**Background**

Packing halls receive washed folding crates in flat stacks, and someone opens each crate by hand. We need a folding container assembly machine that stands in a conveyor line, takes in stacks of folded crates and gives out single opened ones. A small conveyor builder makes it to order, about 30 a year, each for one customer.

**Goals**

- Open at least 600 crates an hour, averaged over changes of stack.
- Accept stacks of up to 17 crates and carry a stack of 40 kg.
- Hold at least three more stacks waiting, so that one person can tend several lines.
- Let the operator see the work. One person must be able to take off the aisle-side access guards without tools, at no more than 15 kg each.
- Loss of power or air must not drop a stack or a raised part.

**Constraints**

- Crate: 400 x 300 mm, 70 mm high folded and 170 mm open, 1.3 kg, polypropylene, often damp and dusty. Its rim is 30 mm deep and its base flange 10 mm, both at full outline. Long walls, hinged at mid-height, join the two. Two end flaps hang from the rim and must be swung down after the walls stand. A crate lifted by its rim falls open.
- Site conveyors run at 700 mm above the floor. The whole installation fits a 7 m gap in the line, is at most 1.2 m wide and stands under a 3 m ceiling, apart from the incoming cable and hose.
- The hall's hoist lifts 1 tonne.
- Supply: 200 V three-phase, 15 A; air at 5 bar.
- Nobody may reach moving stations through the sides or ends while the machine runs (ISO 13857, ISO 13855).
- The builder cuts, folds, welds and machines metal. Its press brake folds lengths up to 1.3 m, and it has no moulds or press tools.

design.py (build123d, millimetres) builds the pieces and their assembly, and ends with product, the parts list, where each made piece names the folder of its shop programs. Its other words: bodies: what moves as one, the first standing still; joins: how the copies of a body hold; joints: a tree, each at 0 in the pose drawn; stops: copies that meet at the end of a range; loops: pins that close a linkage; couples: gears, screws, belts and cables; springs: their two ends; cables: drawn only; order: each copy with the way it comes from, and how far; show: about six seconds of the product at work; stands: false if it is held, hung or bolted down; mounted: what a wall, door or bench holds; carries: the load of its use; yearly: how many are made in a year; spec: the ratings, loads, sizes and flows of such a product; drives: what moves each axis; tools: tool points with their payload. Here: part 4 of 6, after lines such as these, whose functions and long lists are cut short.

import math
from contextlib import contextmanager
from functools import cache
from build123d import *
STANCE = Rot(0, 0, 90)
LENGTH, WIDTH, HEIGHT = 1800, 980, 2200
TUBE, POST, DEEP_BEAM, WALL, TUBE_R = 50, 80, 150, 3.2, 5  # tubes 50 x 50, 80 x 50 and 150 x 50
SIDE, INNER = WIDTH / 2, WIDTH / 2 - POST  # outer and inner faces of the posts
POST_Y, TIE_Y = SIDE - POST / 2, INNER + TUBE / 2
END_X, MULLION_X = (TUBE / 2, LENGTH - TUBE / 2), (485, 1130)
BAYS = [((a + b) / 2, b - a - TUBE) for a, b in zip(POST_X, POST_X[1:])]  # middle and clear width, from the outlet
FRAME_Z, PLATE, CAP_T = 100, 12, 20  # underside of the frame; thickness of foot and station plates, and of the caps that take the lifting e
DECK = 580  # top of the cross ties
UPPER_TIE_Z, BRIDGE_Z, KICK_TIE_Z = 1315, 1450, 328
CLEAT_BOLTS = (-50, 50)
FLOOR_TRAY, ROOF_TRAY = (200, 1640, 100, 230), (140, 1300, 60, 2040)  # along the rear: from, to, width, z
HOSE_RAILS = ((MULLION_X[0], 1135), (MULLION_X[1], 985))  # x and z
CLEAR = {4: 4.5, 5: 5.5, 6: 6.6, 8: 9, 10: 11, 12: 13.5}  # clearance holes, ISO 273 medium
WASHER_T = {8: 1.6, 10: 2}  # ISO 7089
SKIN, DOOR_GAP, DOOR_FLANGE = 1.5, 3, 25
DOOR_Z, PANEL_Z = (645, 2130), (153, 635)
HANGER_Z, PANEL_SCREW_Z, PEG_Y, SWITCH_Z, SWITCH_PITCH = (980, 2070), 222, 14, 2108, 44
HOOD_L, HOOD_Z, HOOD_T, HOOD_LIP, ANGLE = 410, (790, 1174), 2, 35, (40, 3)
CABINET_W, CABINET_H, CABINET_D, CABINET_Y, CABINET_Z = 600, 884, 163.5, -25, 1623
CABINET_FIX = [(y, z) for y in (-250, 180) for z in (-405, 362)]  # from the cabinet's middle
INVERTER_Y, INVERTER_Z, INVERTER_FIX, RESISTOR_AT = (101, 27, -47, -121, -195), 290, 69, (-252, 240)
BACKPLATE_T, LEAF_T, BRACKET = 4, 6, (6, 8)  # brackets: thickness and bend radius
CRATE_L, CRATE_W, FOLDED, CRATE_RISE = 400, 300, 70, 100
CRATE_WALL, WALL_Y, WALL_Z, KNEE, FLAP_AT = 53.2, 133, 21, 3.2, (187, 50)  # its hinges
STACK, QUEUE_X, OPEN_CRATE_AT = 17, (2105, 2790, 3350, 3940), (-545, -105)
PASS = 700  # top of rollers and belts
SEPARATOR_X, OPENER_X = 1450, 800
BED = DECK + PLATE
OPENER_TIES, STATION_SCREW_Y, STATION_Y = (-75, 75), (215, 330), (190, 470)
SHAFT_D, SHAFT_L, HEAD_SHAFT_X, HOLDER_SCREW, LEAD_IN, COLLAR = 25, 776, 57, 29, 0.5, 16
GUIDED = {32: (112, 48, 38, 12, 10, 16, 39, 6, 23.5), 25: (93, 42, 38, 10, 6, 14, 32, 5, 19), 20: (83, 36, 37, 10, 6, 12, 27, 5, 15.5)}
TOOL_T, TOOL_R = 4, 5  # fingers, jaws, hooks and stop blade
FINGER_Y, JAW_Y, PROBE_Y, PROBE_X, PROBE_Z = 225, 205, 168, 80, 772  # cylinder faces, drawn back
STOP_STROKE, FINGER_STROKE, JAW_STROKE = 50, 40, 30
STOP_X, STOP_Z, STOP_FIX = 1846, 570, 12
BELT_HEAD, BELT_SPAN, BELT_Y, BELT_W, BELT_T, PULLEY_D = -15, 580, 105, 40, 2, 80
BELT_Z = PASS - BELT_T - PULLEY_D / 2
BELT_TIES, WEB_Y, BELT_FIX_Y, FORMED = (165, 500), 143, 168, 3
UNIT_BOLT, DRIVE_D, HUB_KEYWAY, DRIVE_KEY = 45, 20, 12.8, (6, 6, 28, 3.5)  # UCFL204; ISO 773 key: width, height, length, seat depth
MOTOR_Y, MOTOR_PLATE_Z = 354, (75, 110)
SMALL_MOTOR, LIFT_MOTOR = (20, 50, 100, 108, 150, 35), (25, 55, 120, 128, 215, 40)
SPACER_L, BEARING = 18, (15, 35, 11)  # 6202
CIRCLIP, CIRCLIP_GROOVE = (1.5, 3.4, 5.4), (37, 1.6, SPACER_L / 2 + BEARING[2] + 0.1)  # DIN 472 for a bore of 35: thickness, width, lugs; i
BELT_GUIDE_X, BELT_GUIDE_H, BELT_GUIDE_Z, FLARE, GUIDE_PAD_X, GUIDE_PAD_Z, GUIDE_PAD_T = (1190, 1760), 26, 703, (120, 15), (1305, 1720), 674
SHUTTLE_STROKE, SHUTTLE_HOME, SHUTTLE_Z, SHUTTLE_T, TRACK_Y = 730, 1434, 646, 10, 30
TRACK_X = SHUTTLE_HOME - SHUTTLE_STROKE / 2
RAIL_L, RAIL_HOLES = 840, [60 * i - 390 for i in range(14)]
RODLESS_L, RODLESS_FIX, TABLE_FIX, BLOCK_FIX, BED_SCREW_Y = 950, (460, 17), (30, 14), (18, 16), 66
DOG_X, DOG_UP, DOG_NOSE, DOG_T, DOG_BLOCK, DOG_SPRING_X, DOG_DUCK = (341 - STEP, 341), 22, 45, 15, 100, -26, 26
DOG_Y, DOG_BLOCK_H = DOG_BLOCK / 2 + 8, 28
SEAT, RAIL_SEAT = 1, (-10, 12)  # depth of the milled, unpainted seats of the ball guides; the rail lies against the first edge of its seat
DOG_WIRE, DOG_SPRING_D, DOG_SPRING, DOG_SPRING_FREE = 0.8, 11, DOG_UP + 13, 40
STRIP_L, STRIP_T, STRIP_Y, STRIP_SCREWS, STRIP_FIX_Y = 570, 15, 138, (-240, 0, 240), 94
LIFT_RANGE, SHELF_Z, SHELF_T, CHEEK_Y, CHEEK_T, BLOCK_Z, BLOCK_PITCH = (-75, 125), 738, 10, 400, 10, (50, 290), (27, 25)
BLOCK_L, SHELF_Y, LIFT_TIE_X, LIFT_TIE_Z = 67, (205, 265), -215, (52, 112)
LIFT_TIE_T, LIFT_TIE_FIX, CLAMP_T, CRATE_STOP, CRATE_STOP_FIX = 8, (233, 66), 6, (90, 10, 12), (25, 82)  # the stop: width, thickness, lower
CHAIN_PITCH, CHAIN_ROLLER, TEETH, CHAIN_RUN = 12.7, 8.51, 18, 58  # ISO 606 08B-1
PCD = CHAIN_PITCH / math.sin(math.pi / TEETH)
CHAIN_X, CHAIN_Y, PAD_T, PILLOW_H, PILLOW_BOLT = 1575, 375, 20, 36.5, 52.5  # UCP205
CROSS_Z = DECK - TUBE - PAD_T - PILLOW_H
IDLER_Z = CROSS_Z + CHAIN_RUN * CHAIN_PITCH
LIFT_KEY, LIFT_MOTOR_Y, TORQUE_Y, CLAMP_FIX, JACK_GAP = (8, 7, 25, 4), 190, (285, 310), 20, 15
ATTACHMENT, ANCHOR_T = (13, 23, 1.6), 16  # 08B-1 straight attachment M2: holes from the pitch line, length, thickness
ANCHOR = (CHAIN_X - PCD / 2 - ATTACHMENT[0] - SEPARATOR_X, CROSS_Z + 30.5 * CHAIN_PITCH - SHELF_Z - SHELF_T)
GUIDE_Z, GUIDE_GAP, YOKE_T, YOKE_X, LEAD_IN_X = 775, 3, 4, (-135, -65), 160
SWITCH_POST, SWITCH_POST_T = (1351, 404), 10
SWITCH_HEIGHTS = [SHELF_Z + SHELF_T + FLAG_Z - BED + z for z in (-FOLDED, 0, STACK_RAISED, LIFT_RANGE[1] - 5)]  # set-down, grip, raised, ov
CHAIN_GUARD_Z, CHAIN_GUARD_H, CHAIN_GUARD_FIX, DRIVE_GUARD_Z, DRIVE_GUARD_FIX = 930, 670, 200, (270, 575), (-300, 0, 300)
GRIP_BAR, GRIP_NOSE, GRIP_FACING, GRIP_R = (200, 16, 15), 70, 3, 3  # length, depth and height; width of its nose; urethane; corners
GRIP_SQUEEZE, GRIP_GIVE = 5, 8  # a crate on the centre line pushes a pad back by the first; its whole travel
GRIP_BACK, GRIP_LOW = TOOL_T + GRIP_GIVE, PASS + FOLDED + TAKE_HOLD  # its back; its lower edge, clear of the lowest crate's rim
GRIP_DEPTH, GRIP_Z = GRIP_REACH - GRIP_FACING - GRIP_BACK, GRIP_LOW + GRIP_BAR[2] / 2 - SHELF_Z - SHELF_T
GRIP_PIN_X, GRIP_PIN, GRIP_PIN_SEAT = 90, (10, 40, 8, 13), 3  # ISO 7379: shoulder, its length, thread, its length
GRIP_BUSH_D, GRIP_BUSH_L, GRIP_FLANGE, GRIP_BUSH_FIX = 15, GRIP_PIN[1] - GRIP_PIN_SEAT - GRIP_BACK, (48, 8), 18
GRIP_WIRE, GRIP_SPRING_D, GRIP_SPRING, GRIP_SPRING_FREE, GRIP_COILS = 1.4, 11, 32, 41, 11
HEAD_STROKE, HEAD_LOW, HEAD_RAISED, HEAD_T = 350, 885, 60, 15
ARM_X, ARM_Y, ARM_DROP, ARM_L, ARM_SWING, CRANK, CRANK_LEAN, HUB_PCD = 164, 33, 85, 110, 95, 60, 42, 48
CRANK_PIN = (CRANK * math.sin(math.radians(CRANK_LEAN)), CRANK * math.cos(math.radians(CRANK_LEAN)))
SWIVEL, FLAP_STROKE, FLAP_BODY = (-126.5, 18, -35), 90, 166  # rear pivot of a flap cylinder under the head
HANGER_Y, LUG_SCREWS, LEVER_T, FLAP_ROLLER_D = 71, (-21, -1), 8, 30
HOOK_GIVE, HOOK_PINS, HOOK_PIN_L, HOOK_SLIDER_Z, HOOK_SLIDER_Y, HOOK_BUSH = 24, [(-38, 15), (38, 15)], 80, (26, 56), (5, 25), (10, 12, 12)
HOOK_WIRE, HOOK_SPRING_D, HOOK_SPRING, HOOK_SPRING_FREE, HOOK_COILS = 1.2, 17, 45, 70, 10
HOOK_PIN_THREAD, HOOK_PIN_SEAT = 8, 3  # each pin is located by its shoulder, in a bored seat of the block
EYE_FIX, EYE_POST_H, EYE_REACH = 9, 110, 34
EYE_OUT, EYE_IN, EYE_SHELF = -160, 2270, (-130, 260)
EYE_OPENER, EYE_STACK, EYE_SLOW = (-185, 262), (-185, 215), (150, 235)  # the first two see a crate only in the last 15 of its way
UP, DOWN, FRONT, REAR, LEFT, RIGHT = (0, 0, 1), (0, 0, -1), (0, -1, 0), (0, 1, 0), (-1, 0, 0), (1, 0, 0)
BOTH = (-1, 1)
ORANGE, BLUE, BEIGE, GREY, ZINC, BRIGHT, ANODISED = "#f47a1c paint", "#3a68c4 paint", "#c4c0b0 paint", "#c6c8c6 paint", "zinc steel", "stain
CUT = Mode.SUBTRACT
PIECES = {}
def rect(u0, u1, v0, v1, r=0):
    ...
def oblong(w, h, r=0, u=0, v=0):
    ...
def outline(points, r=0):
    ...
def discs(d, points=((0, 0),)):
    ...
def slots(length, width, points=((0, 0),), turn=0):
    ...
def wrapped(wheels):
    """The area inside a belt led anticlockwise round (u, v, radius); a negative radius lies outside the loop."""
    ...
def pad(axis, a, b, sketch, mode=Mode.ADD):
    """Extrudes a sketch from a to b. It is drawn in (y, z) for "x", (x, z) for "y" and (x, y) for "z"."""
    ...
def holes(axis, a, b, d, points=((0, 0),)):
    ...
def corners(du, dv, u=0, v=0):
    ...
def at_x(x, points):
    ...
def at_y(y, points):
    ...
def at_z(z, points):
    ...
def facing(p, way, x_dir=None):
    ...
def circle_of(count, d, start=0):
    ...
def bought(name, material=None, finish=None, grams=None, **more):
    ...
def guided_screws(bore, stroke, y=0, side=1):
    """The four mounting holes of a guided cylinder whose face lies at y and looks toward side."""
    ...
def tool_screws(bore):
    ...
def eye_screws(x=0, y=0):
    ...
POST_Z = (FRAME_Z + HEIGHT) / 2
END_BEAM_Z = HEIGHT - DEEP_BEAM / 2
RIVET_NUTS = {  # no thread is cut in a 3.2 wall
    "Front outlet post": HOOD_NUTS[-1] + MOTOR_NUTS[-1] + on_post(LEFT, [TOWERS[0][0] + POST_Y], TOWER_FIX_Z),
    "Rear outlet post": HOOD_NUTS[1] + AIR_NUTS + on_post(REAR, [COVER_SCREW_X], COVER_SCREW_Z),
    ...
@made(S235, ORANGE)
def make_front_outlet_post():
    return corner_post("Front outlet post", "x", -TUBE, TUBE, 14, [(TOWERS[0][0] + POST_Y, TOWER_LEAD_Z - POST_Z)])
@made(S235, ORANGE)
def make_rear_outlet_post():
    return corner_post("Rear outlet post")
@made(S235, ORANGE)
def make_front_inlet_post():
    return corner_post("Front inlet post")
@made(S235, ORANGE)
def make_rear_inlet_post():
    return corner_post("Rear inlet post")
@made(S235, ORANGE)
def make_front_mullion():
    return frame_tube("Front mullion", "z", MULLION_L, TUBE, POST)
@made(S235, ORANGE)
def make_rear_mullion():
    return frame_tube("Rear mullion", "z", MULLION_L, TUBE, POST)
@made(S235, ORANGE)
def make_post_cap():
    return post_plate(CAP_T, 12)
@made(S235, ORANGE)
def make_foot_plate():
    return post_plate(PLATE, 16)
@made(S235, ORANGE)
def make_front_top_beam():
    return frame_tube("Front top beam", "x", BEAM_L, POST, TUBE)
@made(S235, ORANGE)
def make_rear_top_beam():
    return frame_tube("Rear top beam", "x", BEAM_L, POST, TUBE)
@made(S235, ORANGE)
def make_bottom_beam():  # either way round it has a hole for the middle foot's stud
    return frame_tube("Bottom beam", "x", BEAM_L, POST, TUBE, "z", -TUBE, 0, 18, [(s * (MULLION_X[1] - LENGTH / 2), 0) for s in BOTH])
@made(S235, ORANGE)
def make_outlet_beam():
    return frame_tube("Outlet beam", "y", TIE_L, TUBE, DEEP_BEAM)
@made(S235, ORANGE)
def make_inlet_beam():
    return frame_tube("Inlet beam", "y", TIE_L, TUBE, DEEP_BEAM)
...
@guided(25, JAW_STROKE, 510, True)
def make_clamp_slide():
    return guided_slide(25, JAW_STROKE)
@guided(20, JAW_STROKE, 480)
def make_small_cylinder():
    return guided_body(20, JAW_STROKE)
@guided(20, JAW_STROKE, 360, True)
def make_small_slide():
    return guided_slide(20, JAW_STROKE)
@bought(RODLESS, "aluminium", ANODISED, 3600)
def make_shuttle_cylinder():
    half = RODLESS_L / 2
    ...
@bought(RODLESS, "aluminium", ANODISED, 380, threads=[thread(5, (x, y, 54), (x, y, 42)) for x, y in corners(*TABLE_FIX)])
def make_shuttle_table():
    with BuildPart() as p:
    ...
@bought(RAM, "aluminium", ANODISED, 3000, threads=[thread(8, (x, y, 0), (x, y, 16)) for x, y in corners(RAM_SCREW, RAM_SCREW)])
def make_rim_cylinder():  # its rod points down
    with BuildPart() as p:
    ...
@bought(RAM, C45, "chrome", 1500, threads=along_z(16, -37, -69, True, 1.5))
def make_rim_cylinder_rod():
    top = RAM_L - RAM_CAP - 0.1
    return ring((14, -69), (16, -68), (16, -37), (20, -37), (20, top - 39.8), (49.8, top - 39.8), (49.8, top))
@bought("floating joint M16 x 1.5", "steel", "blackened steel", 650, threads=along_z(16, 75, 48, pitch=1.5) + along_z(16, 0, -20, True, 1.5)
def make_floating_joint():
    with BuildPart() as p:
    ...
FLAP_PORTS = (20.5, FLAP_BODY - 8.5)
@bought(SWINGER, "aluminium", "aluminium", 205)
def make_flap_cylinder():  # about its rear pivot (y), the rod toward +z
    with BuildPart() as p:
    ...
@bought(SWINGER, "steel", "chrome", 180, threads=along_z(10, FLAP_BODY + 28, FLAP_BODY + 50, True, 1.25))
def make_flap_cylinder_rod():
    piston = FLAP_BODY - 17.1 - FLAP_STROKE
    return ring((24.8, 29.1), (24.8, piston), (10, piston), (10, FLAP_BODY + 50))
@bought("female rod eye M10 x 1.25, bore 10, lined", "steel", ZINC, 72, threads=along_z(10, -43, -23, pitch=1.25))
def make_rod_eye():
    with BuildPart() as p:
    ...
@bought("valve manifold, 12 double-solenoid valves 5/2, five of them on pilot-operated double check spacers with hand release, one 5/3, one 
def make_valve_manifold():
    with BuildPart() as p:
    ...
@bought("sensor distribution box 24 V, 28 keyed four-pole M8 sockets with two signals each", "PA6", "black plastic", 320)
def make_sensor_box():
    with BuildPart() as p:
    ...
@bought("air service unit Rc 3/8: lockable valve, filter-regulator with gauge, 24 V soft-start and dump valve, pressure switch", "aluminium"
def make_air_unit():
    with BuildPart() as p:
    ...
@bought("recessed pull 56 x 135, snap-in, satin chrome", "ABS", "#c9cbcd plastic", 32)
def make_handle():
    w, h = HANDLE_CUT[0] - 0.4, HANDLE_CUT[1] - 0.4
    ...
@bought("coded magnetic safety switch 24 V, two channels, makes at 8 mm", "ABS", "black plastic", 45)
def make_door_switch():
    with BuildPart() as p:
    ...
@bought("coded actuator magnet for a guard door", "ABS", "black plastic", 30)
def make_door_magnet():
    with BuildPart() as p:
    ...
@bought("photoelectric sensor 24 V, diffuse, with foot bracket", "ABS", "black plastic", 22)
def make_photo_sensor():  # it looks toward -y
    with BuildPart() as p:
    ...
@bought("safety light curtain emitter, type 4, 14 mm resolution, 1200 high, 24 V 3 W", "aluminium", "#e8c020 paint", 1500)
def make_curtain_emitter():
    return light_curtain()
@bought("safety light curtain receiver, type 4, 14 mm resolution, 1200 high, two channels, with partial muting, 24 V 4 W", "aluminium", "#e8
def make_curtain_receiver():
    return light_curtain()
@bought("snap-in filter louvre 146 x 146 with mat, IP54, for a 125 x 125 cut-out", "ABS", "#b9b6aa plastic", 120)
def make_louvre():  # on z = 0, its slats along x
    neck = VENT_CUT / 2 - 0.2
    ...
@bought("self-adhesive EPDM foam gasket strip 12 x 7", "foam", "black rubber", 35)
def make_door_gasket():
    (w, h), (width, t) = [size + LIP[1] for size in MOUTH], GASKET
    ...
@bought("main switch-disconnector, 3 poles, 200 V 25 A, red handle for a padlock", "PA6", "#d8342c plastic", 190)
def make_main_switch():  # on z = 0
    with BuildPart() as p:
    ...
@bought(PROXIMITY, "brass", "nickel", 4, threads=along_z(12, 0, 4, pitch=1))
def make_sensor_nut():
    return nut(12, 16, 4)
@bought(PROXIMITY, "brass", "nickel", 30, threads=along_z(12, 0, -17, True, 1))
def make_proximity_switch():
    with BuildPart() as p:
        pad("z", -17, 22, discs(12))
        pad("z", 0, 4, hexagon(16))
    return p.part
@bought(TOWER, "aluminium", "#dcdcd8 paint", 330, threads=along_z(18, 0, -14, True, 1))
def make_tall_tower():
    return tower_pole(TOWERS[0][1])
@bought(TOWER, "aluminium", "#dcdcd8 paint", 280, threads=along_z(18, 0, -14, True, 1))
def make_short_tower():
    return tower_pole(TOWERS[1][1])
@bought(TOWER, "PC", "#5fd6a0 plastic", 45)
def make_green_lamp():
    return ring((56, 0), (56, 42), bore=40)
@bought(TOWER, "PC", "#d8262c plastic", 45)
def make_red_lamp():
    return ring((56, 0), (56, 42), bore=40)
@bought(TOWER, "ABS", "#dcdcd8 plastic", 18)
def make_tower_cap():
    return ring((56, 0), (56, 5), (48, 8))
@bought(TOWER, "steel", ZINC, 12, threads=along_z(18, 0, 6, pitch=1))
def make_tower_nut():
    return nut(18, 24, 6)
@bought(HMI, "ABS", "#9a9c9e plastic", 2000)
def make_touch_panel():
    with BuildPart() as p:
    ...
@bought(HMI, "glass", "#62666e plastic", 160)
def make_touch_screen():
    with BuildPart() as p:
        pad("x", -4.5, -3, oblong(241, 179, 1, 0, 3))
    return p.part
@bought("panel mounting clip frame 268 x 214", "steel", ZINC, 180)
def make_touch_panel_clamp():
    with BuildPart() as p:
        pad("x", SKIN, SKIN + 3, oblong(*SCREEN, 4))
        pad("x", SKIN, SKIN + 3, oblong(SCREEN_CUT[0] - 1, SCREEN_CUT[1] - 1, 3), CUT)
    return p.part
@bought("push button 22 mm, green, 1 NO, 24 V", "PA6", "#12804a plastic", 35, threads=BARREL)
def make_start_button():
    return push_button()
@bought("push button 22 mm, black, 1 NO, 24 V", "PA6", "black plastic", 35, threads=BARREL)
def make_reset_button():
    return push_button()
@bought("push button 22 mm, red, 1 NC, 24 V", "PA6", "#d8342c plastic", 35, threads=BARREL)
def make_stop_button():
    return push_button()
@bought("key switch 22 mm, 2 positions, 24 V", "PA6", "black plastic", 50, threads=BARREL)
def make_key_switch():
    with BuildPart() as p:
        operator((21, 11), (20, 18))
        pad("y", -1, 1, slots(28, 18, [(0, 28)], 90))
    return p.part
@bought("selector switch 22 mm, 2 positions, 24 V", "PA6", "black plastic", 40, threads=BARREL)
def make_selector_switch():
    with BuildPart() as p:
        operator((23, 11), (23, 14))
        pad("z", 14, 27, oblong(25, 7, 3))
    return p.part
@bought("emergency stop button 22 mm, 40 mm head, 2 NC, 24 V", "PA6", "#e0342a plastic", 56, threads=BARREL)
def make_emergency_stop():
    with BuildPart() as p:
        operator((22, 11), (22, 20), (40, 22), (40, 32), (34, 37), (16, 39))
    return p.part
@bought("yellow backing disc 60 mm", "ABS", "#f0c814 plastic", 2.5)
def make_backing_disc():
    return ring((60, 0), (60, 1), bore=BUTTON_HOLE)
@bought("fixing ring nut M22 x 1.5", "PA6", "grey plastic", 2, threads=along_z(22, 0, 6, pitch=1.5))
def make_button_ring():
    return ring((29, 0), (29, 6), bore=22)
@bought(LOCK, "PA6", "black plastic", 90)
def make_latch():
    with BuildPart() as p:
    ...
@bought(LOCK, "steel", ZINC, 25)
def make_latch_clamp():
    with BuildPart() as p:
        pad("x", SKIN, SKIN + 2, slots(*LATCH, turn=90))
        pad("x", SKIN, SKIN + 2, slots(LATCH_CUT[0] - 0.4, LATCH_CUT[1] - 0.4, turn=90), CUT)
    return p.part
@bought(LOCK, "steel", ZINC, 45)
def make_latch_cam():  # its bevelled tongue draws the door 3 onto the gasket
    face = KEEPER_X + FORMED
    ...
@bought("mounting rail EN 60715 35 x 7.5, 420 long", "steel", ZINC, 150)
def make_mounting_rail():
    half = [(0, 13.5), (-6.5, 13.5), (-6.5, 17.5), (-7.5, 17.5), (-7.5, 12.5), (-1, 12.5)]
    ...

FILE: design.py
def rail_unit(width, height, depth):
    """A unit that snaps on the mounting rail, whose face is x = 0; terminal steps above and below."""
    half = [(0, 17.6), (1.1, 17.6), (1.1, 17), (4, 17.8)]
    with BuildPart() as p:
        pad("x", -0.65 * depth, 4, oblong(width, height))
        pad("x", -depth, -0.65 * depth, oblong(width, 0.6 * height))
        pad("y", -width, width, outline(half + [(x, -z) for x, z in half[::-1]]), CUT)
    return p.part


# on the rails: rail, y, width, height, depth
CONTROLS = {"Supply terminals": (0, (149,), 21, 56, 48), "Breaker": (0, (110,), 54, 90, 70), "Contactor": (0, (30, -30), 45, 80, 82), "Power supply": (0, (-150,), 60, 110, 100),
            "Controller": (1, (40,), 220, 90, 83), "Expansion module": (1, (-96,), 50, 90, 83), "Safety relay": (1, (-150,), 45, 100, 95), "Terminal row": (2, (-20,), 330, 70, 56)}


@bought("terminal blocks 2.5 mm2, 24 A, three phases and protective earth", "PA6", "grey plastic", 45)
def make_supply_terminals():
    return rail_unit(*CONTROLS["Supply terminals"][2:])


@bought("earth leakage circuit breaker, 3 poles, 200 V 15 A", "PA6", "#e4e4e0 plastic", 380)
def make_breaker():
    return rail_unit(*CONTROLS["Breaker"][2:])


@bought("contactor, 3 poles, 12 A, coil 24 V", "PA6", "dark grey plastic", 340)
def make_contactor():
    return rail_unit(*CONTROLS["Contactor"][2:])


@bought("power supply 200 V to 24 V 120 W, 5 A, fused", "PC", "grey plastic", 600)
def make_power_supply():
    return rail_unit(*CONTROLS["Power supply"][2:])


@bought("programmable controller 24 V 30 W, 48 inputs, 32 outputs", "ABS", "dark grey plastic", 1100)
def make_controller():
    return rail_unit(*CONTROLS["Controller"][2:])


@bought("controller expansion module 24 V 3 W, 16 inputs, 16 outputs", "ABS", "dark grey plastic", 250)
def make_expansion_module():
    return rail_unit(*CONTROLS["Expansion module"][2:])


@bought("safety relay 24 V, three two-channel inputs, muting, manual reset", "PA6", "#e8c020 plastic", 320)
def make_safety_relay():
    return rail_unit(*CONTROLS["Safety relay"][2:])


@bought("row of 64 double-deck terminal blocks 2.5 mm2, 24 A, 128 ways", "PA6", "grey plastic", 900)
def make_terminal_row():
    return rail_unit(*CONTROLS["Terminal row"][2:])


@bought("frequency inverter 200 V 3 A with motor overload trip, braking chopper and brake output", "ABS", "dark grey plastic", 800)
def make_inverter():
    with BuildPart() as p:
        pad("x", -4, 0, oblong(68, 2 * INVERTER_FIX + 12, 3))
        pad("x", -110, -4, oblong(68, 120, 3))
        pad("x", -114, -110, oblong(50, 36, 3, 0, 30))
        holes("x", -4, 0, CLEAR[4], [(0, s * INVERTER_FIX) for s in BOTH])
    return p.part


@bought("braking resistor 200 ohm 80 W, aluminium-clad, with thermal cut-out", "aluminium", "aluminium", 200)
def make_braking_resistor():  # lowering the stack returns 74 J a cycle: 16 W on average
    with BuildPart() as p:
        pad("x", -4, 0, oblong(30, 2 * INVERTER_FIX + 12, 3))
        pad("x", -30, -4, oblong(30, 120, 3))
        holes("x", -4, 0, CLEAR[4], [(0, s * INVERTER_FIX) for s in BOTH])
    return p.part


# ================================================================ the crates that it works on
def crate(name, grams):
    return bought(name, "PP", "#2fae46 plastic", grams, prop=True)


def crate_rim(top):
    pad("z", top - 30, top, oblong(CRATE_L, CRATE_W, 10))
    pad("z", top - 39.4, top - 30, oblong(CRATE_L - 4, 2 * WALL_Y + 8, 3))


def crate_base():
    pad("z", 0, 10, oblong(CRATE_L, CRATE_W, 10))
    pad("z", 10, WALL_Z - KNEE, oblong(CRATE_L, 2 * WALL_Y + 8, 3))


CRATE_ROOM = (2 * FLAP_AT[0] + 6.4, 2 * WALL_Y - 6)
FOLDING = "folding crate 400 x 300 x 170"


@crate(FOLDING, 420)
def make_crate_base():
    with BuildPart() as p:
        crate_base()
        pad("z", 3, FOLDED, oblong(*CRATE_ROOM), CUT)
    return p.part


@crate(FOLDING, 380)
def make_crate_rim():
    with BuildPart() as p:
        crate_rim(FOLDED)
        pad("z", 0, FOLDED, oblong(*CRATE_ROOM), CUT)
    return p.part


def crate_wall(knee):
    """Half of a long wall; the lower half's knuckles turn on the upper half's pin."""
    with BuildPart() as p:
        pad("x", -190, 190, rect(0, CRATE_WALL - 3.4, -3, 3))
        pad("x", -190, 190, discs(6))
        for x in (-150, 110) if knee > 0 else (-190.5, -20, 150.5):
            pad("x", x, x + 40, wrapped([(CRATE_WALL - 6, 0, 3), (CRATE_WALL, knee, 3)]))
        pad("x", -190, 190, discs(3.2 if knee > 0 else 3, [(CRATE_WALL, knee)]), CUT if knee > 0 else Mode.ADD)
    return p.part


@crate(FOLDING, 70)
def make_crate_lower_wall():
    return crate_wall(KNEE)


@crate(FOLDING, 70)
def make_crate_upper_wall():
    return crate_wall(-KNEE)


@crate(FOLDING, 110)
def make_crate_flap():
    with BuildPart() as p:
        pad("y", 4 - WALL_Y, WALL_Y - 4, slots(142, 6, [(-68, 0)]))
    return p.part


@crate("opened crate 400 x 300 x 170", 1300)
def make_open_crate():
    top = FOLDED + CRATE_RISE
    with BuildPart() as p:
        crate_base()
        pad("z", 10, top - 30, oblong(CRATE_L - 12, 2 * WALL_Y + 2, 3))
        for z in (WALL_Z, WALL_Z + CRATE_WALL - 4, WALL_Z + CRATE_WALL + 4):
            pad("z", z - 2, z + 2, oblong(CRATE_L - 4, CRATE_W - 12, 5))
        for x, y in corners(CRATE_L / 2 - 12, WALL_Y):
            pad("z", 10, top - 30, oblong(18, 20, 3, x, y))
        crate_rim(top)
        pad("z", 3, top, oblong(*CRATE_ROOM), CUT)
        pad("x", -CRATE_L, CRATE_L, slots(90, 24, [(0, top - 56)]), CUT)
    return p.part


def stack(count):
    with BuildPart() as p:
        pad("z", 0, count * FOLDED, oblong(CRATE_L - 14, 2 * WALL_Y + 8, 3))
        for i in range(count + 1):  # a rim and the base that stands on it
            pad("z", max(i * FOLDED - 30, 0), min(i * FOLDED + 10, count * FOLDED), oblong(CRATE_L, CRATE_W, 10))
        pad("z", 0, count * FOLDED - 25, oblong(*CRATE_ROOM), CUT)
        pad("z", count * FOLDED - 17, count * FOLDED, oblong(*CRATE_ROOM), CUT)
    return p.part


@crate("stack of 17 folded crates", 1300 * STACK)
def make_full_stack():
    return stack(STACK)


@crate("stack of 16 folded crates", 1300 * (STACK - 1))
def make_short_stack():
    return stack(STACK - 1)


# ================================================================ places, bodies and order of assembly
PLACES, BODIES, JOINS, JOINTS, DRIVES, COUPLES, LOOPS, STOPS, SPRINGS, CABLES = {}, {"frame": []}, [], [], [], [], [], [], [], []
HERE, BODY, STEPS, GROUPS = [Location()], ["frame"], [[]], []
AS_IS, TURNED, FLIPPED = Location(), Rot(0, 0, 180), Rot(180, 0, 0)
SIDES = {-1: "front", 1: "rear"}


def in_line(p):
    return (HERE[-1] * Pos(p)).position


def point(p):
    return [round(v, 3) + 0.0 for v in (STANCE * HERE[-1] * Pos(p)).position]


def vector(v):
    return [round(c, 5) + 0.0 for c in (STANCE * HERE[-1] * Pos(v)).position - (STANCE * HERE[-1]).position]


def to_side(s, other=TURNED):
    """As drawn for the front side, turned round for the rear."""
    return AS_IS if s < 0 else other


@contextmanager
def within(place=AS_IS, body=None):
    HERE.append(HERE[-1] * place)
    BODY.append(body or BODY[-1])
    yield
    HERE.pop()
    BODY.pop()


def step(copies, way=UP, travel=80):
    """way: a direction, a list of moves from the place outward, or how it is put on in place."""
    how = {"in_place": way} if isinstance(way, str) else {"path": [vector(m) for m in way]} if isinstance(way, list) else {"from": vector(way), "travel": travel}
    STEPS[-1].append({"put": copies, **(how if STEPS[-1] else {})})


@contextmanager
def bench(name, way=UP, travel=120):
    """What is put inside is built aside and then fitted as one."""
    GROUPS.append(name)
    name = f"{name} {GROUPS.count(name)}"
    STEPS.append([])
    yield
    STEPS[-2].append({"group": name, "steps": STEPS.pop()})
    step(["@" + name], way, travel)


def copy(name, place=AS_IS, body=None):
    PLACES.setdefault(name, []).append(STANCE * HERE[-1] * (place if isinstance(place, Location) else Pos(place)))
    label = f"{name}-{len(PLACES[name])}"
    BODIES.setdefault(body or BODY[-1], []).append(label)
    return label


def join(a, kind, *others):
    JOINS.extend([a, b, kind] for b in others)


def put(name, place=AS_IS, way=UP, travel=80, body=None, **joins):
    label = copy(name, place, body)
    step([label], way, travel)
    for kind, others in joins.items():
        join(label, kind, *([others] if isinstance(others, str) else others))
    return label

def screws(kind, d, length, points, way, *via):
    """On drives, carriages and cylinders they go in with thread locker. via: the further moves out, where their holes lie deep inside."""
    name = f"{kind} M{d}x{length}"
    PIECES[name] = {"bought": f"{SCREW_KINDS[kind]} M{d}x{length}", "finish": ZINC}
    step([copy(name, facing(p, way)) for p in points], [Vector(way) * (length + 6), *via] if via else way, length + 6)


def bolted(kind, d, length, points, way, grip, *via, nuts_out=()):
    """Screws through sheet too thin for a thread, each with a lock-washer nut."""
    screws(kind, d, length, points, way, *via)
    back = tuple(-c for c in way)
    step([copy(WASHER_NUTS[d], facing(tuple(Vector(p) + Vector(back) * grip), back)) for p in points], [Vector(back) * 15, *nuts_out] if nuts_out else back, 15)


WASHER_NUTS = {4: "Small washer nut", 5: "Earth washer nut", 6: "Washer nut"}


def joint(name, kind, at=(0, 0, 0), axis=UP, on=None, **more):
    """A joint and the body of the same name that it moves."""
    JOINTS.append({"name": name, "type": kind, "on": on or BODY[-1], "moves": name, "at": point(at), "axis": vector(axis), **more})
    return name


def spindle(name, at=(0, 0, 0)):
    """A hinge across the line; it turns forward as the crates run toward the outlet."""
    joint(name, "hinge", at)
    JOINTS[-1]["axis"] = [round(c) for c in (STANCE * Pos(FRONT)).position]
    return name


def drive(name, by, rated, peak, speed, **more):
    DRIVES.append({"joint": name, "by": by, "rated": rated, "peak": peak, "speed": speed, **more})


def air_drive(name, by, bore, speed, **more):
    area = math.pi * bore ** 2 / 4
    drive(name, by, round(0.5 * area), round(0.6 * area), speed, **more)


def belted(follower, wheel, driver, pulley, belt, **more):
    COUPLES.append({"follows": follower, "drive": driver, "between": [wheel, pulley], "belt": belt, **more})


def set_screw(shaft_d, length, z, way=RIGHT):
    screws("Set screw", 6, length, [tuple(Vector(way) * (shaft_d / 2 + length) + Vector(0, 0, z))], way)


def unit_end(inlet):
    """The machine's outlet end as it is, its inlet end turned round."""
    return Pos(LENGTH, 0, 0) * TURNED if inlet else AS_IS


# ---------------------------------------------------------------- frame: MIG welded, then powder coated
def side_frame(s):
    side, y, parts = SIDES[s].capitalize(), s * POST_Y, {}
    with bench("side frame", REAR, 200):
        sole = put("Bottom beam", Pos(LENGTH / 2, y, FRAME_Z + TUBE / 2) * to_side(s))
        ends = [put(f"{side} {end} post", (x, y, POST_Z), way, weld=sole) for end, x, way in zip(("outlet", "inlet"), END_X, (LEFT, RIGHT))]
        posts = parts["posts"] = [ends[0], *[put(f"{side} mullion", (x, y, POST_Z), weld=sole) for x in MULLION_X], ends[1]]
        put(f"{side} top beam", (LENGTH / 2, y, HEIGHT - TUBE / 2), weld=posts)
        for x, post in zip(END_X, ends):
            put("Post cap", (x, y, HEIGHT - CAP_T), weld=post)
            put("Foot plate", (x, y, FRAME_Z), DOWN, weld=post)
        put("Foot plate", (MULLION_X[1], y, FRAME_Z - PLATE), DOWN, weld=sole)
        inward = (0, -s, 0)
        ties = parts["ties"] = [put("Long side tie" if k else "Short side tie", (x, s * TIE_Y, DECK - TUBE / 2), inward, weld=posts[k:k + 2]) for k, (x, _) in enumerate(BAYS)]
        for k, name in ((1, "Opener top tie"), (2, "Separator top tie")):
            put(name, (BAYS[k][0], s * TIE_Y, UPPER_TIE_Z), inward, weld=posts[k:k + 2])
        put("Bearing pad", (CHAIN_X, s * TIE_Y, DECK - TUBE - PAD_T), DOWN, weld=ties[2])
        for _, z in CHAIN_GUARD_SCREWS:
            put("Panel lug", Pos(LENGTH - TUBE, s * (INNER + 5), CHAIN_GUARD_Z + z) * TURNED, inward, weld=ends[1])
        if s > 0:
            for name, (x, _, _, z) in (("Floor tray", FLOOR_TRAY), ("Roof tray", ROOF_TRAY)):
                put(name, (x, INNER, z), inward, 120, weld=posts[1:3])
            return parts
        for k, (x, bay) in enumerate(BAYS):
            put("Wide sill" if k else "Narrow sill", (x, PEG_Y - SIDE, PANEL_Z[1] - SKIN), FRONT, weld=posts[k:k + 2])
            for e, post in zip(BOTH, posts[k:k + 2]):
                put("Panel lug", Pos(x + e * bay / 2, SKIN + 5 - SIDE, PANEL_SCREW_Z) * to_side(e), FRONT, weld=post)
                for z in HANGER_Z:
                    put("Door hanger", Pos(x + e * bay / 2, 27 - SIDE, z) * to_side(e), FRONT, weld=post)
        return parts


def build_frame():
    front = side_frame(-1)
    members = [("Outlet beam", Pos(END_X[0], 0, END_BEAM_Z), "posts", 0), ("Inlet beam", Pos(END_X[1], 0, END_BEAM_Z), "posts", 3)]
    members += [("Kick tie", unit_end(k) * place, "posts", k) for k in (0, 3) for place in (Pos(END_X[0], 0, FRAME_Z + TUBE / 2), Pos(END_X[0], 0, KICK_TIE_Z) * FLIPPED)]
    members += [("Cabinet tie", Pos(END_X[0], 0, CABINET_Z + z), "posts", 0) for _, z in CABINET_FIX[:2]]
    deck = [("Outlet tie", BELT_HEAD + BELT_TIES[0], "ties", 0), ("Outlet tie", BELT_HEAD + BELT_TIES[1], "posts", 1)]
    deck += [("Opener tie", OPENER_X + x, "ties", 1) for x in OPENER_TIES] + [("Separator tie", x, "ties", 2) for x in SEPARATOR_TIES]
    members += [(name, Pos(x, 0, DECK - TUBE / 2), *to) for name, x, *to in deck]
    members += [("Hose rail", Pos(x, 0, z), "posts", k) for k, (x, z) in enumerate(HOSE_RAILS, 1)]
    across = [put(name, place, REAR, weld=front[kind][k]) for name, place, kind, k in members]
    rear = side_frame(1)
    for member, (_, _, kind, k) in zip(across, members):
        join(member, "weld", rear[kind][k])
    for name, rows in RIVET_NUTS.items():  # set after coating
        for k, place in enumerate(PLACES[name], 1):
            with within(STANCE.inverse() * place):
                for way in dict.fromkeys(way for *_, way in rows):
                    nuts = [copy("Rivet nut" if d == 6 else "Small rivet nut", facing(p, way)) for d, p, w in rows if w == way]
                    step(nuts, way, 20)
                    join(f"{name}-{k}", "crimp", *nuts)
    for x in MULLION_X:
        with within(Pos(x, 0, BRIDGE_Z + DEEP_BEAM / 2)):
            with bench("bridge beam", [(-100, 0, 0), (0, -WIDTH, 0)]):
                beam = put("Bridge beam")
                for s in BOTH:
                    put("Beam cleat", Pos(-TUBE / 2, s * TIE_Y, 0) * to_side(s, FLIPPED), LEFT, weld=beam)
            screws("Bolt", 6, 25, [(-TUBE / 2 - 10, s * TIE_Y, z) for s in BOTH for z in CLEAT_BOLTS], LEFT)
    for x, z in ((END_X[0], FRAME_Z), (MULLION_X[1], FRAME_Z - PLATE), (END_X[1], FRAME_Z)):
        for s in BOTH:
            with bench("foot", DOWN, 60):
                put("Levelling foot", (x, s * POST_Y, 0))
                put("Foot nut", (x, s * POST_Y, z - 14.8))
    step([copy("Eye bolt", Pos(x, s * POST_Y, HEIGHT) * Rot(0, 0, -45)) for x in END_X for s in BOTH], UP, 30)


# ---------------------------------------------------------------- shared sub-assemblies
def wheel_on_stub(wheel, body):
    """A pulley or hub on two ball bearings and a stub axle, which points along +z to its support."""
    hub = put(wheel, body=body)
    for z in (-SPACER_L / 2 - BEARING[2], SPACER_L / 2):
        outer = copy("Bearing outer ring", (0, 0, z), body)
        step([outer, copy("Bearing inner ring", (0, 0, z))])
        join(outer, "press", hub)
        if z < 0:
            put("Outer spacer", (0, 0, -SPACER_L / 2), body=body)
            put("Spacer", (0, 0, -SPACER_L / 2))
    put("Bore circlip", (0, 0, CIRCLIP_GROOVE[2]), travel=20, snap=hub, body=body)
    put("Stub axle", way=DOWN)
    put("Spacer", (0, 0, SPACER_L / 2 + BEARING[2]))
    return hub


def flange_bearing(body):
    step([copy("Flange bearing"), copy("Flange bearing ring", body=body)])
    screws("Bolt", 10, 25, [(s * UNIT_BOLT, 0, 12) for s in BOTH], UP)
    step([copy("Nut", facing((s * UNIT_BOLT, 0, -FORMED), DOWN)) for s in BOTH], DOWN, 15)


def drive_key(y):
    put("Drive key", (0, y, DRIVE_D / 2 - DRIVE_KEY[3]), UP, 10)


def drive_pulley(y, s):
    """Keyed on from side s, hub first."""
    drive_key(y)
    with within(facing((0, y, 0), (0, -s, 0), UP)):
        pulley = put("Drive pulley", way=DOWN, travel=500)
        set_screw(DRIVE_D, 10, 30, REAR)
    return pulley


def conveyor_motor(name, y, rated, speed, *via):
    with within(body=name):
        drive_key(y - math.copysign(25, y))
    motor, peak = ("Infeed motor", 30) if name == "infeed" else ("Conveyor motor", 22)
    by = [copy(motor, (0, y, 0))]
    with within(Pos(0, y, 0) * to_side(y), name):
        by.append(copy(f"{motor} output"))
        step(by, FRONT, 120)
        screws("Set screw", 6, 8, [(DRIVE_D / 2 + 8, SMALL_MOTOR[2] / 2 + 6, 0)], RIGHT, *via)
    drive(name, by, rated, peak, round(math.degrees(speed / (PULLEY_D / 2))))


def sprung_hook(name):
    """A rim hook on its slider, which two springs hold up against the block on the cylinder's face."""
    top, bottom = HOOK_SLIDER_Z
    give = joint(f"{name} give", "slide", (0, HOOK_PINS[0][1], (top + bottom) / 2), range=[0, HOOK_GIVE])
    with bench("sprung hook", REAR):
        block = put("Hook block")
        with bench("hook slider"), within(body=give):
            slider = put("Hook slider")
            for z, way in ((top, DOWN), (bottom - HOOK_BUSH[2], UP)):
                for p in at_z(z, HOOK_PINS):
                    put("Hook bush", p, way, 20, press=slider)
            put("Rim hook", way=FRONT)
            screws("Cap screw", 6, 16, at_y(HOOK_SLIDER_Y[0] - TOOL_T, HOOK_SCREWS), FRONT)
        for x, y in HOOK_PINS:
            SPRINGS.append({"copy": put("Hook spring", (x, y, bottom)), "from": [give, point((x, y, bottom))], "to": [name, point((x, y, bottom + HOOK_SPRING))]})
            cup = put("Spring cup", facing((x, y, top - HOOK_PIN_SEAT + HOOK_PIN_L), DOWN))
            put("Hook pin", (x, y, top - HOOK_PIN_SEAT), travel=110)
    screws("Cap screw", 6, 35, at_y(HOOK_SLIDER_Y[1], tool_screws(20)), REAR)
    STOPS.extend({"joint": give, "at": at, "between": [slider, other]} for at, other in ((0, block), (HOOK_GIVE, cup)))


def sprung_pad(name, finger):
    """A base pad under a finger's blade. Its spring holds it forward, until the heads of its two pins meet their bushes."""
    give, seat = joint(f"{name} pad", "slide", (0, -GRIP_BUSH_L / 2, GRIP_Z), FRONT, range=[0, GRIP_GIVE]), (0, 0, GRIP_Z)
    for x, _ in GRIP_PINS:
        with within(facing((x, 0, GRIP_Z), FRONT)):
            bush = put("Pad bush", travel=20)
            screws("Cap screw", 4, 12, at_z(GRIP_FLANGE[1], PAD_BUSH_SCREWS), UP)  # tightened once the pins have aligned the bushes
    SPRINGS.append({"copy": put("Pad spring", facing(seat, REAR), REAR), "from": [name, point(seat)], "to": [give, point((0, GRIP_SPRING, GRIP_Z))]})
    with within(facing((0, GRIP_BACK, GRIP_Z), FRONT), give):
        with bench("base pad", DOWN, 60):
            bar = put("Base pad")
            put("Pad facing", (0, 0, -GRIP_DEPTH - GRIP_FACING), DOWN, 20, glue=bar)  # two-part polyurethane glue, on the bare, primed nose
        pins = [put("Pad pin", p, travel=70) for p in at_z(-GRIP_PIN_SEAT, GRIP_PINS)]  # with thread locker
    STOPS.extend({"joint": give, "at": at, "between": pair} for at, pair in ((0, [pins[-1], bush]), (GRIP_GIVE, [bar, finger])))


def guided_unit(name, stem, bore, stroke, tool, way=UP):
    """A guided cylinder with its tool, screwed down on z = 0. Notes in PORTS where its hoses and its switch lead end."""
    _, thick, _, _, _, _, _, screw, _ = GUIDED[bore]
    joint(name, "slide", (0, 0, thick / 2), REAR, range=[0, stroke])
    with bench(stem.lower() + " unit", way):
        by = [copy(f"{stem} cylinder"), copy(f"{stem} slide", body=name)]
        step(by)
        with within(body=name):
            if tool == "Probe pad":
                put(tool, facing((0, 0, thick / 2), REAR), REAR)
                screws("Sunk screw", 6, 20, at_y(10 - SUNK, tool_screws(bore)), REAR)
            elif tool == "Rim hook":
                sprung_hook(name)
            else:
                label = put(tool, way=REAR)
                screws("Cap screw", 6, 12, at_y(TOOL_T, tool_screws(bore)), REAR)
                if tool == "Finger":
                    sprung_pad(name, label)
    screws("Cap screw", screw, 5 * math.ceil(thick / 5) + 5, at_z(thick, guided_screws(bore, stroke)), UP)
    air_drive(name, by, bore, 200)
    PORTS[name] = [in_line(p) for p in guided_leads(bore, stroke)]


SUNK = 0.08  # a countersunk head lies just under the face
PORTS, EYES = {}, {}


def photo_sensor(name, place, sheet=0):
    with within(place):
        put("Photo sensor", travel=15)
        if sheet:
            bolted("Cap screw", 4, 12, at_z(2, eye_screws()), UP, 2 + sheet)
        else:
            screws("Cap screw", 4, 8, at_z(2, eye_screws()), UP)
        EYES[name] = in_line((0, -6, 22))


def posted_sensor(name, place):
    with within(Pos(*place, BED)):
        put("Sensor post")
        screws("Cap screw", 4, 12, at_z(4, eye_screws()), UP)
        photo_sensor(name, Pos(0, -EYE_REACH, EYE_POST_H))


# ---------------------------------------------------------------- mechanism
def build_lift_drive():
    with within(Pos(CHAIN_X, 0, CROSS_Z)):
        shaft = spindle("cross shaft")
        with bench("lift drive", [(0, 0, -5), (-145, 0, 0), (0, -1000, 0)]), within(body=shaft):
            put("Cross shaft")
            put("Lift key", (0, CROSS_KEYS[0], SHAFT_D / 2 - LIFT_KEY[3]), UP, 10)
            by = [copy("Lift motor", (0, LIFT_MOTOR_Y, 0), "frame"), copy("Lift motor output", (0, LIFT_MOTOR_Y, 0))]
            step(by, REAR, 350)
            screws("Set screw", 6, 8, [(SHAFT_D / 2 + 8, TORQUE_FACE + 6, 0)], RIGHT)
            for s in BOTH:
                with within(to_side(s)):
                    put("Lift key", (0, CROSS_KEYS[1], SHAFT_D / 2 - LIFT_KEY[3]), UP, 10)
                    put("Sprocket", (0, -CHAIN_Y, 0), FRONT, 120)
                    screws("Set screw", 6, 12, [(SHAFT_D / 2 + 12, 15 - CHAIN_Y, 0)], RIGHT)
                    with within(facing((0, -TIE_Y, 0), FRONT)):
                        step([copy("Pillow block", body="frame"), copy("Pillow block ring")])
                        set_screw(SHAFT_D, 5, 18)
        for s in BOTH:
            feet = [(e * PILLOW_BOLT, s * TIE_Y) for e in BOTH]
            step([copy("Leg washer", facing(p, DOWN)) for p in at_z(PILLOW_H - 15, feet)], [(0, 0, -38), (0, s * 100, 0)])
            screws("Bolt", 10, 30, at_z(PILLOW_H - 15 - WASHER_T[10], feet), DOWN, (0, s * 100, 0))
        put("Torque arm", (0, TORQUE_FACE, 0), RIGHT, 300)
        screws("Cap screw", 8, 20, [(s * LIFT_MOTOR[5], TORQUE_FACE + BRACKET[0], -LIFT_MOTOR[5]) for s in BOTH], REAR)
        screws("Cap screw", 8, 16, [(SEPARATOR_TIES[0] - CHAIN_X, y, PAD_T + PILLOW_H - BRACKET[0]) for y in TORQUE_Y], DOWN)
    with within(Pos(SEPARATOR_TIES[0] + TUBE / 2, 0, DRIVE_GUARD_Z[0])):
        put("Drive guard", way=[(40, 0, 0), (0, 0, 100), (200, 0, 0)])
        screws("Bolt", 6, 12, at_x(FORMED, DRIVE_GUARD_SCREWS), RIGHT)
    drive("stack lift", by, 1300, 1950, 220, brake=True)  # 48 N m on 36.6 mm; carriage and a 40 kg stack ask 690 N


def build_shuttle():
    with within(Pos(TRACK_X, 0, BED)):
        shuttle, home = joint("shuttle", "slide", (SHUTTLE_STROKE / 2, TRACK_Y, 15), LEFT, range=[0, SHUTTLE_STROKE]), SHUTTLE_STROKE / 2
        put("Shuttle bed", (0, 0, -PLATE), RIGHT, 1300)
        screws("Cap screw", 6, 20, at_z(0, BED_SCREWS), UP)
        step([copy("Profile rail", (0, TRACK_Y, -SEAT)), copy("Rail carriage", (home, TRACK_Y, -SEAT), shuttle)], RIGHT, 1300)
        screws("Cap screw", 5, 16, [(x, TRACK_Y, 9 - SEAT) for x in RAIL_HOLES[:-2]], UP, (0, 0, 50), (1300, 0, 0))
        screws("Cap screw", 5, 16, [(x, TRACK_Y, 9 - SEAT) for x in RAIL_HOLES[-2:]], UP)
        STEPS[-1][-1]["aside"] = {"Rail carriage-1": vector((-120, 0, 0))}
        by = [copy("Shuttle cylinder", (0, -TRACK_Y, 0)), copy("Shuttle table", (home, -TRACK_Y, 0), shuttle)]
        step(by, RIGHT, 1300)
        screws("Cap screw", 5, 50, at_z(42, RODLESS_SCREWS), UP)
        screws("Cap screw", 5, 65, at_z(42, RODLESS_BOLTS), UP)
        step([copy("Flange nut", facing(p, DOWN)) for p in at_z(-PLATE, RODLESS_BOLTS)], DOWN, 15)
        air_drive(shuttle, by, 25, 600)
        PORTS[shuttle] = [in_line((-RODLESS_L / 2, y - TRACK_Y, 20)) for y in (-14, 14, 0)]
        put("Shuttle riser", (home, TRACK_Y, 30 - SEAT), body=shuttle)
    with within(Pos(SHUTTLE_HOME, 0, SHUTTLE_Z + SHUTTLE_T), shuttle):
        with bench("shuttle"):
            plate = put("Shuttle plate", (0, 0, -SHUTTLE_T))
            for x, which in zip(DOG_X, ("leading", "trailing")):
                put("Dog block", (x, 0, 0))
                screws("Sunk screw", 6, 40, [(x, y, DOG_BLOCK_H - SUNK) for _, y in DOG_BLOCK_SCREWS], UP)
                for s in BOTH:
                    pivot, seat = (x, s * DOG_Y, DOG_UP), (x + DOG_SPRING_X, s * DOG_Y, -5)
                    dog = joint(f"{which} {SIDES[s]} dog", "hinge", pivot, FRONT, range=[0, DOG_DUCK])
                    SPRINGS.append({"copy": put("Dog spring", seat), "from": [shuttle, point(seat)], "to": [dog, point((*seat[:2], seat[2] + DOG_SPRING))]})
                    STOPS.append({"joint": dog, "at": 0, "between": [put("Dog", pivot, body=dog), plate]})
                    put("Pivot screw", facing((x, s * DOG_BLOCK / 2, DOG_UP), (0, s, 0)), (0, s, 0), 35)
        screws("Cap screw", 5, 20, at_z(0, corners(*TABLE_FIX, 0, -TRACK_Y)), UP)
        screws("Cap screw", 5, 40, at_z(0, corners(*BLOCK_FIX, 0, TRACK_Y)), UP)
    for s in BOTH:
        with within(Pos(LENGTH / 2, 0, 0) * to_side(-s)):
            put("Strip carrier", (0, 0, DECK))
            screws("Cap screw", 6, 12, [(s * (OPENER_X + x - LENGTH / 2), STRIP_FIX_Y, DECK + FORMED) for x in OPENER_TIES], UP)
            put("Slide strip", (0, STRIP_Y, PASS))
            bolted("Sunk screw", 6, 25, [(x, STRIP_Y, PASS - SUNK) for x in STRIP_SCREWS], UP, STRIP_T + FORMED - SUNK)


def belt_guides():
    web = WEB_Y + FORMED
    for s in BOTH:
        with bench("belt guide"):
            guide = put("Belt guide" if s > 0 else "Front belt guide", (BELT_GUIDE_X[0], s * (web + GUIDE_PAD_T), BELT_GUIDE_Z))
            for x in GUIDE_PAD_X:
                put("Guide pad", (x, s * (web + GUIDE_PAD_T / 2), GUIDE_PAD_Z), DOWN, weld=guide)
        bolted("Button screw", 6, 16, [(x, s * (web + GUIDE_PAD_T), GUIDE_PAD_Z) for x in GUIDE_PAD_X], (0, s, 0), GUIDE_PAD_T + FORMED)


def build_belts(name, inlet, rated, speed):
    with within(unit_end(inlet) * Pos(BELT_HEAD, 0, BELT_Z)):
        spindle(name)
        with bench("belt unit", LEFT, 700):
            with within(body=name):
                put("Head shaft")
                pulleys = {s: drive_pulley(s * BELT_Y, s) for s in BOTH}
            for s in BOTH:
                out, seat = (0, s, 0), facing((0, s * (WEB_Y + FORMED), 0), (0, s, 0))
                tail = spindle(f"{name} tail {(s + 3) // 2}", (BELT_SPAN, s * BELT_Y, 0))
                with bench("belt frame", out, 350):
                    put("Left belt frame" if s > 0 else "Right belt frame")
                    with within(seat):
                        flange_bearing(name)
                    with bench("tail pulley", (0, -s, 0)), within(facing((BELT_SPAN, s * BELT_Y, 0), out)):
                        wheel = wheel_on_stub("Tail pulley", tail)
                    with within(facing((BELT_SPAN, s * (WEB_Y + FORMED), 0), out)):
                        put("Axle washer", travel=20)
                        screws("Cap screw", 8, 16, [(0, 0, WASHER_T[8])], UP)
                with within(seat, name):
                    set_screw(DRIVE_D, 5, 29.3)
                belted(tail, wheel, name, pulleys[s], put("Carrying belt", (0, s * BELT_Y, 0), "threaded"))
            if inlet:
                with within(HERE[-1].inverse()):
                    belt_guides()
            conveyor_motor(name, -MOTOR_Y, rated, speed)
        screws("Cap screw", 6, 12, [(x, s * BELT_FIX_Y, DECK + FORMED - BELT_Z) for x in BELT_TIES for s in BOTH], UP)
        put("Motor plate", (0, -INNER, 0), LEFT, 150)
        screws("Cap screw", 8, 16, [(-SMALL_MOTOR[5], -INNER, s * SMALL_MOTOR[5]) for s in BOTH], FRONT)
        screws("Cap screw", 6, 20, [(END_X[0] - BELT_HEAD, 6 - INNER, z) for z in MOTOR_PLATE_Z], REAR)


def build_stop_and_probes():
    put("Stop bracket", (STOP_X, 0, DECK), RIGHT, 250)
    bolted("Cap screw", 6, 16, [(LENGTH - BELT_HEAD - STOP_FIX, s * BELT_FIX_Y, DECK - BRACKET[0]) for s in BOTH], DOWN, BRACKET[0] + FORMED, (0, 0, -145), (200, 0, 0))
    with within(facing((STOP_X, 0, STOP_Z), RIGHT)):
        guided_unit("stack stop", "Stop", 32, STOP_STROKE, "Stop blade")
    with within(Pos(STOP_X, 0, DECK)):
        put("Stop guard", way=RIGHT)
        screws("Button screw", 6, 12, at_x(SKIN, STOP_GUARD_SCREWS), RIGHT)
    for s in BOTH:
        with within(Pos(BELT_HEAD + BELT_TIES[0], 0, DECK)):
            put("Probe stand", (0, s * PROBE_MID, 0))
            screws("Cap screw", 6, 16, [(0, s * y, BRACKET[0]) for y in PROBE_FIX_Y], UP)
            with within(Pos(PROBE_X, s * PROBE_Y, PROBE_Z - DECK) * to_side(s)):
                guided_unit(f"{SIDES[s]} probe", "Small", 20, JAW_STROKE, "Probe pad")


def shaft_holder(x, y, z):
    with within(Pos(x, y, z) * to_side(-math.copysign(1, y))):
        put("Shaft holder", way=UP if z > BED else [(0, -10, 0), (0, 0, 60), (0, 120, 0)])
        step([copy("Holder washer", p) for p in at_z(10, holder_screws((0, 0)))], [(0, 0, 26), (0, -100, 120)])
        screws("Cap screw", 6, 20, at_z(11.6, holder_screws((0, 0))), UP, (0, -100, 120))


def guide_shaft(x, y, collar):
    """Let down through the top tie, the bushes and the collar that ends their travel, into its lower holder."""
    out, top = math.copysign(1, y), UPPER_TIE_Z + TUBE / 2
    put("Stop collar", facing((x, y, collar), UP, (0, out, 0)), (0, out, 0), 100)
    put("Guide shaft", (x, y, BED), [(0, 0, top - BED + 4), (0, out * 100, 0)])
    shaft_holder(x, y, top)
    screws("Set screw", 6, 6, [(x, y + out * (SHAFT_D / 2 + 6), z + 20) for z in (BED, top)], (0, out, 0))
    screws("Set screw", 6, 8, [(x, y + out * (SHAFT_D / 2 + 8), collar + COLLAR / 2)], (0, out, 0))


def build_separator():
    with within(Pos(SEPARATOR_X, 0, 0)):
        for s in BOTH:
            put("Separator plate", Pos(0, 0, DECK + PLATE / 2) * to_side(-s, FLIPPED), (0, s, 0), 350)
            screws("Cap screw", 8, 20, [(x, s * y, BED) for x, y in SEPARATOR_SCREWS], UP)
            shaft_holder(0, s * TIE_Y, BED)
        posted_sensor("stack coming", EYE_SLOW)
        posted_sensor("stack in place", EYE_STACK)
        lift = joint("stack lift", "slide", (0, -TIE_Y, SHELF_Z + SHELF_T + BLOCK_Z[0]), range=list(LIFT_RANGE))
        with bench("lift carriage", [(0, 0, 20), (0, -1000, 0)]), within(Pos(0, 0, SHELF_Z + SHELF_T), lift):
            back, face = LIFT_TIE_X - LIFT_TIE_T / 2, LIFT_TIE_X + LIFT_TIE_T / 2
            put("Lift tie", (LIFT_TIE_X, 0, 0))
            for s in BOTH:
                lug_y, anchor = s * LIFT_TIE_FIX[0], Pos(ANCHOR[0], s * CHEEK_Y, ANCHOR[1]) * to_side(s, FLIPPED)
                with bench("lift side", RIGHT):
                    shelf = put("Lift shelf", Pos(0, 0, -SHELF_T / 2) * to_side(-s, FLIPPED))
                    cheek = put("Lift cheek", Pos(0, s * CHEEK_Y, 0) * to_side(s), weld=shelf)
                    put("Lift brace", Pos(-70, s * CHEEK_Y, 0) * to_side(s), weld=[shelf, cheek])
                    put("Tie lug", (face, lug_y, 0), weld=shelf)
                    put("Chain anchor", anchor, (0, -s, 0), weld=cheek)
                put("Clamp plate", facing((back, lug_y, LIFT_TIE_FIX[1]), LEFT, UP), LEFT)
                screws("Cap screw", 8, 25, [(back - CLAMP_T, lug_y, z) for _, z in LIFT_TIE_SCREWS], LEFT)  # tightened once both shafts are in
                step([copy("Lift bush", Pos(0, s * TIE_Y, z) * to_side(s)) for z in BLOCK_Z], (0, s, 0))
                screws("Cap screw", 8, 25, at_y(s * CHEEK_Y, CHEEK_SCREWS), (0, -s, 0))
                with within(anchor):
                    step([copy("Chain attachment", (0, ANCHOR_T, e * CHAIN_PITCH)) for e in BOTH], REAR)
                    screws("Cap screw", 4, 12, at_y(ANCHOR_T + ATTACHMENT[2], ANCHOR_SCREWS), REAR)
            for s in BOTH:
                with within(to_side(s) * Pos(0, -FINGER_Y, 0)):
                    guided_unit(f"{SIDES[s]} finger", "Finger", 32, FINGER_STROKE, "Finger")
            photo_sensor("last crate", Pos(*EYE_SHELF))
        for s in BOTH:
            put("Lift buffer", (0, s * TIE_Y, BED + 30), [(0, 0, 15), (0, s * 100, 0)], rests=f"Shaft holder-{(s + 3) // 2}")
            guide_shaft(0, s * TIE_Y, SHELF_Z + SHELF_T + BLOCK_Z[1] + BLOCK_L / 2 + 0.5 + LIFT_RANGE[1])
    for k, s in enumerate(BOTH, 1):
        with within(Pos(CHAIN_X, 0, 0) * to_side(s)):
            idler, top = spindle(f"{SIDES[s]} idler", (0, -CHAIN_Y, IDLER_Z)), UPPER_TIE_Z + TUBE / 2
            with bench("idler", REAR):
                put("Jack lug", (0, -INNER, top + JACK_GAP), FRONT, weld=put("Idler plate", (0, 5 - INNER, IDLER_Z)))
                put("Spacer", facing((0, 10 - INNER, IDLER_Z), REAR), REAR)
                wheel = copy("Idler sprocket", (0, -CHAIN_Y, IDLER_Z), idler)
                step([wheel, copy("Idler ring", facing((0, -CHAIN_Y, IDLER_Z), REAR))], REAR)
                screws("Cap screw", 12, 55, [(0, 7 - CHAIN_Y, IDLER_Z)], REAR)
                put("Idler nut", facing((0, -INNER, IDLER_Z), FRONT), FRONT)
            put("Clamp plate", facing((0, 10 - INNER, UPPER_TIE_Z), REAR), REAR)
            screws("Cap screw", 8, 25, [(e * CLAMP_FIX, 10 + CLAMP_T - INNER, UPPER_TIE_Z) for e in BOTH], REAR)
            with bench("jack screw", [(0, 0, 40), (0, -120, 0)]):
                screws("Bolt", 8, 40, [(0, -TIE_Y, top + 40)], UP)
                put("Jack nut", (0, -TIE_Y, top + JACK_GAP + 10), DOWN)
            belted(idler, wheel, "cross shaft", f"Sprocket-{k}", put("Lift chain", (0, -CHAIN_Y, CROSS_Z), "threaded"))
        with within(Pos(CHAIN_X, 0, CHAIN_GUARD_Z) * to_side(s, FLIPPED)):
            put("Chain guard", way=[(0, 5, 0), (0, 0, -s * 250), (450, 0, 0)])
            screws("Cap screw", 5, 12, at_y(FORMED - INNER, CHAIN_GUARD_SCREWS), REAR)
    belted("cross shaft", "Sprocket-1", lift, "Chain attachment-1", "Lift chain-1", ratio=-round(math.degrees(2 / PCD), 3))
    with within(Pos(SEPARATOR_X, 0, 0)):
        for s in BOTH:
            seats = ((TIE_Y, UPPER_TIE_Z - TUBE / 2), (POST_Y, HEIGHT - TUBE))
            with bench("stack guides", [(0, -s * 115, 0), (0, 0, 1450)]):
                guides = [copy("Stack guide", Pos(GUIDE_X, s * (GUIDE_Y + ANGLE[1]), GUIDE_Z) * Rot(0, 0, -45 - 45 * s)), copy("Stack guide", Pos(LEAD_IN_X, s * GUIDE_Y, GUIDE_Z) * Rot(0, 0, 90 * s - 45))]
                step(guides)
                for _, z in seats:
                    put("Guide yoke", Pos(0, 0, z - YOKE_T / 2) * to_side(-s, FLIPPED), (0, s, 0), weld=guides)
            for (y, z), length in zip(seats, (12, 20)):
                screws("Cap screw", 6, length, [(x, s * y, z - YOKE_T) for x in YOKE_X], DOWN)
        with within(Pos(face, 0, SHELF_Z + SHELF_T), lift):
            put("Crate stop", facing((0, 0, 0), RIGHT), RIGHT)
            screws("Sunk screw", 6, 20, at_x(CRATE_STOP[1] - SUNK, CRATE_STOP_SCREWS), RIGHT)
    with within(Pos(*SWITCH_POST, BED)):
        with bench("switch post", REAR):
            put("Switch post", weld=put("Switch foot"))
            for z in SWITCH_HEIGHTS:
                put("Proximity switch", facing((-SWITCH_POST_T, 0, z), LEFT), LEFT, 25)
                put("Sensor nut", facing((0, 0, z), RIGHT), RIGHT, 15)
        screws("Cap screw", 6, 20, at_z(SWITCH_POST_T, SWITCH_POST_SCREWS), UP)

def flap_cylinder(side):
    pin = Vector(ARM_X + CRANK_PIN[0], SWIVEL[1], CRANK_PIN[1] - ARM_DROP)
    line = pin - Vector(SWIVEL)
    barrel = joint(f"{side} flap cylinder", "hinge", SWIVEL, REAR)
    with bench("flap cylinder", DOWN):
        with within(Plane(origin=SWIVEL, z_dir=line, x_dir=Vector(REAR).cross(line)).location):
            out = line.length - (FLAP_BODY + 28 + 5 + 43)
            rod = joint(f"{side} flap rod", "slide", (0, 0, FLAP_BODY), on=barrel, range=[round(-out, 2), round(FLAP_STROKE - out, 2)])
            by = [copy("Flap cylinder", body=barrel), copy("Flap cylinder rod", (0, 0, out), rod)]
            step(by)
            put("Rod nut", (0, 0, line.length - 48), body=rod)
            put("Rod eye", (0, 0, line.length), body=rod)
            PORTS[f"{side} flap arm"] = [in_line((0, y, z)) for y, z in ((26, FLAP_PORTS[0]), (26, FLAP_PORTS[1]), (13.3, FLAP_BODY / 2))]
        seat = (SWIVEL[0], SWIVEL[1] + 8, 0)
        put("Cylinder lug", seat, LEFT)
        put("Pivot screw", facing((*seat[:2], SWIVEL[2]), FRONT), FRONT, 35)
    screws("Cap screw", 6, 25, [(seat[0] + x, seat[1] + 7.5, HEAD_T) for x in LUG_SCREWS], UP)
    return by, rod, pin


def flap_arm(side, by, rod, pin):
    with within(Pos(ARM_X, 0, -ARM_DROP)):
        arm, face = joint(f"{side} flap arm", "hinge", (0, ARM_Y, 0), FRONT, range=[0, ARM_SWING]), ARM_Y + ARM_HUB[0][0][1] - LEVER_T
        with bench("flap arm", DOWN):
            with within(facing((0, ARM_Y, 0), REAR)):
                wheel_on_stub("Arm hub", arm)
            put("Arm hanger", (0, HANGER_Y, ARM_DROP), REAR)
            screws("Cap screw", 8, 30, [(0, HANGER_Y + 15, 0)], REAR)
            with within(body=arm):
                put("Flap lever", (0, face, 0), FRONT)
                screws("Cap screw", 5, 16, at_y(face, circle_of(4, HUB_PCD)), FRONT)
                with within(facing((-ARM_L, face, 0), FRONT)):
                    put("Flap roller", (0, 0, 0.25), body=joint(f"{side} flap roller", "hinge", (0, 0, 15)))
                    put("Roller screw")
    screws("Cap screw", 6, 25, [(ARM_X + x, HANGER_Y + y, HEAD_T) for x, y in ARM_HANGER_SCREWS], UP)
    put("Crank screw", facing((pin.X, face + LEVER_T, pin.Z), REAR), REAR, 30, arm)
    LOOPS.append({"between": [rod, arm], "at": point(pin), "axis": vector(REAR)})
    drive(arm, by, 7.5, 9, 180)
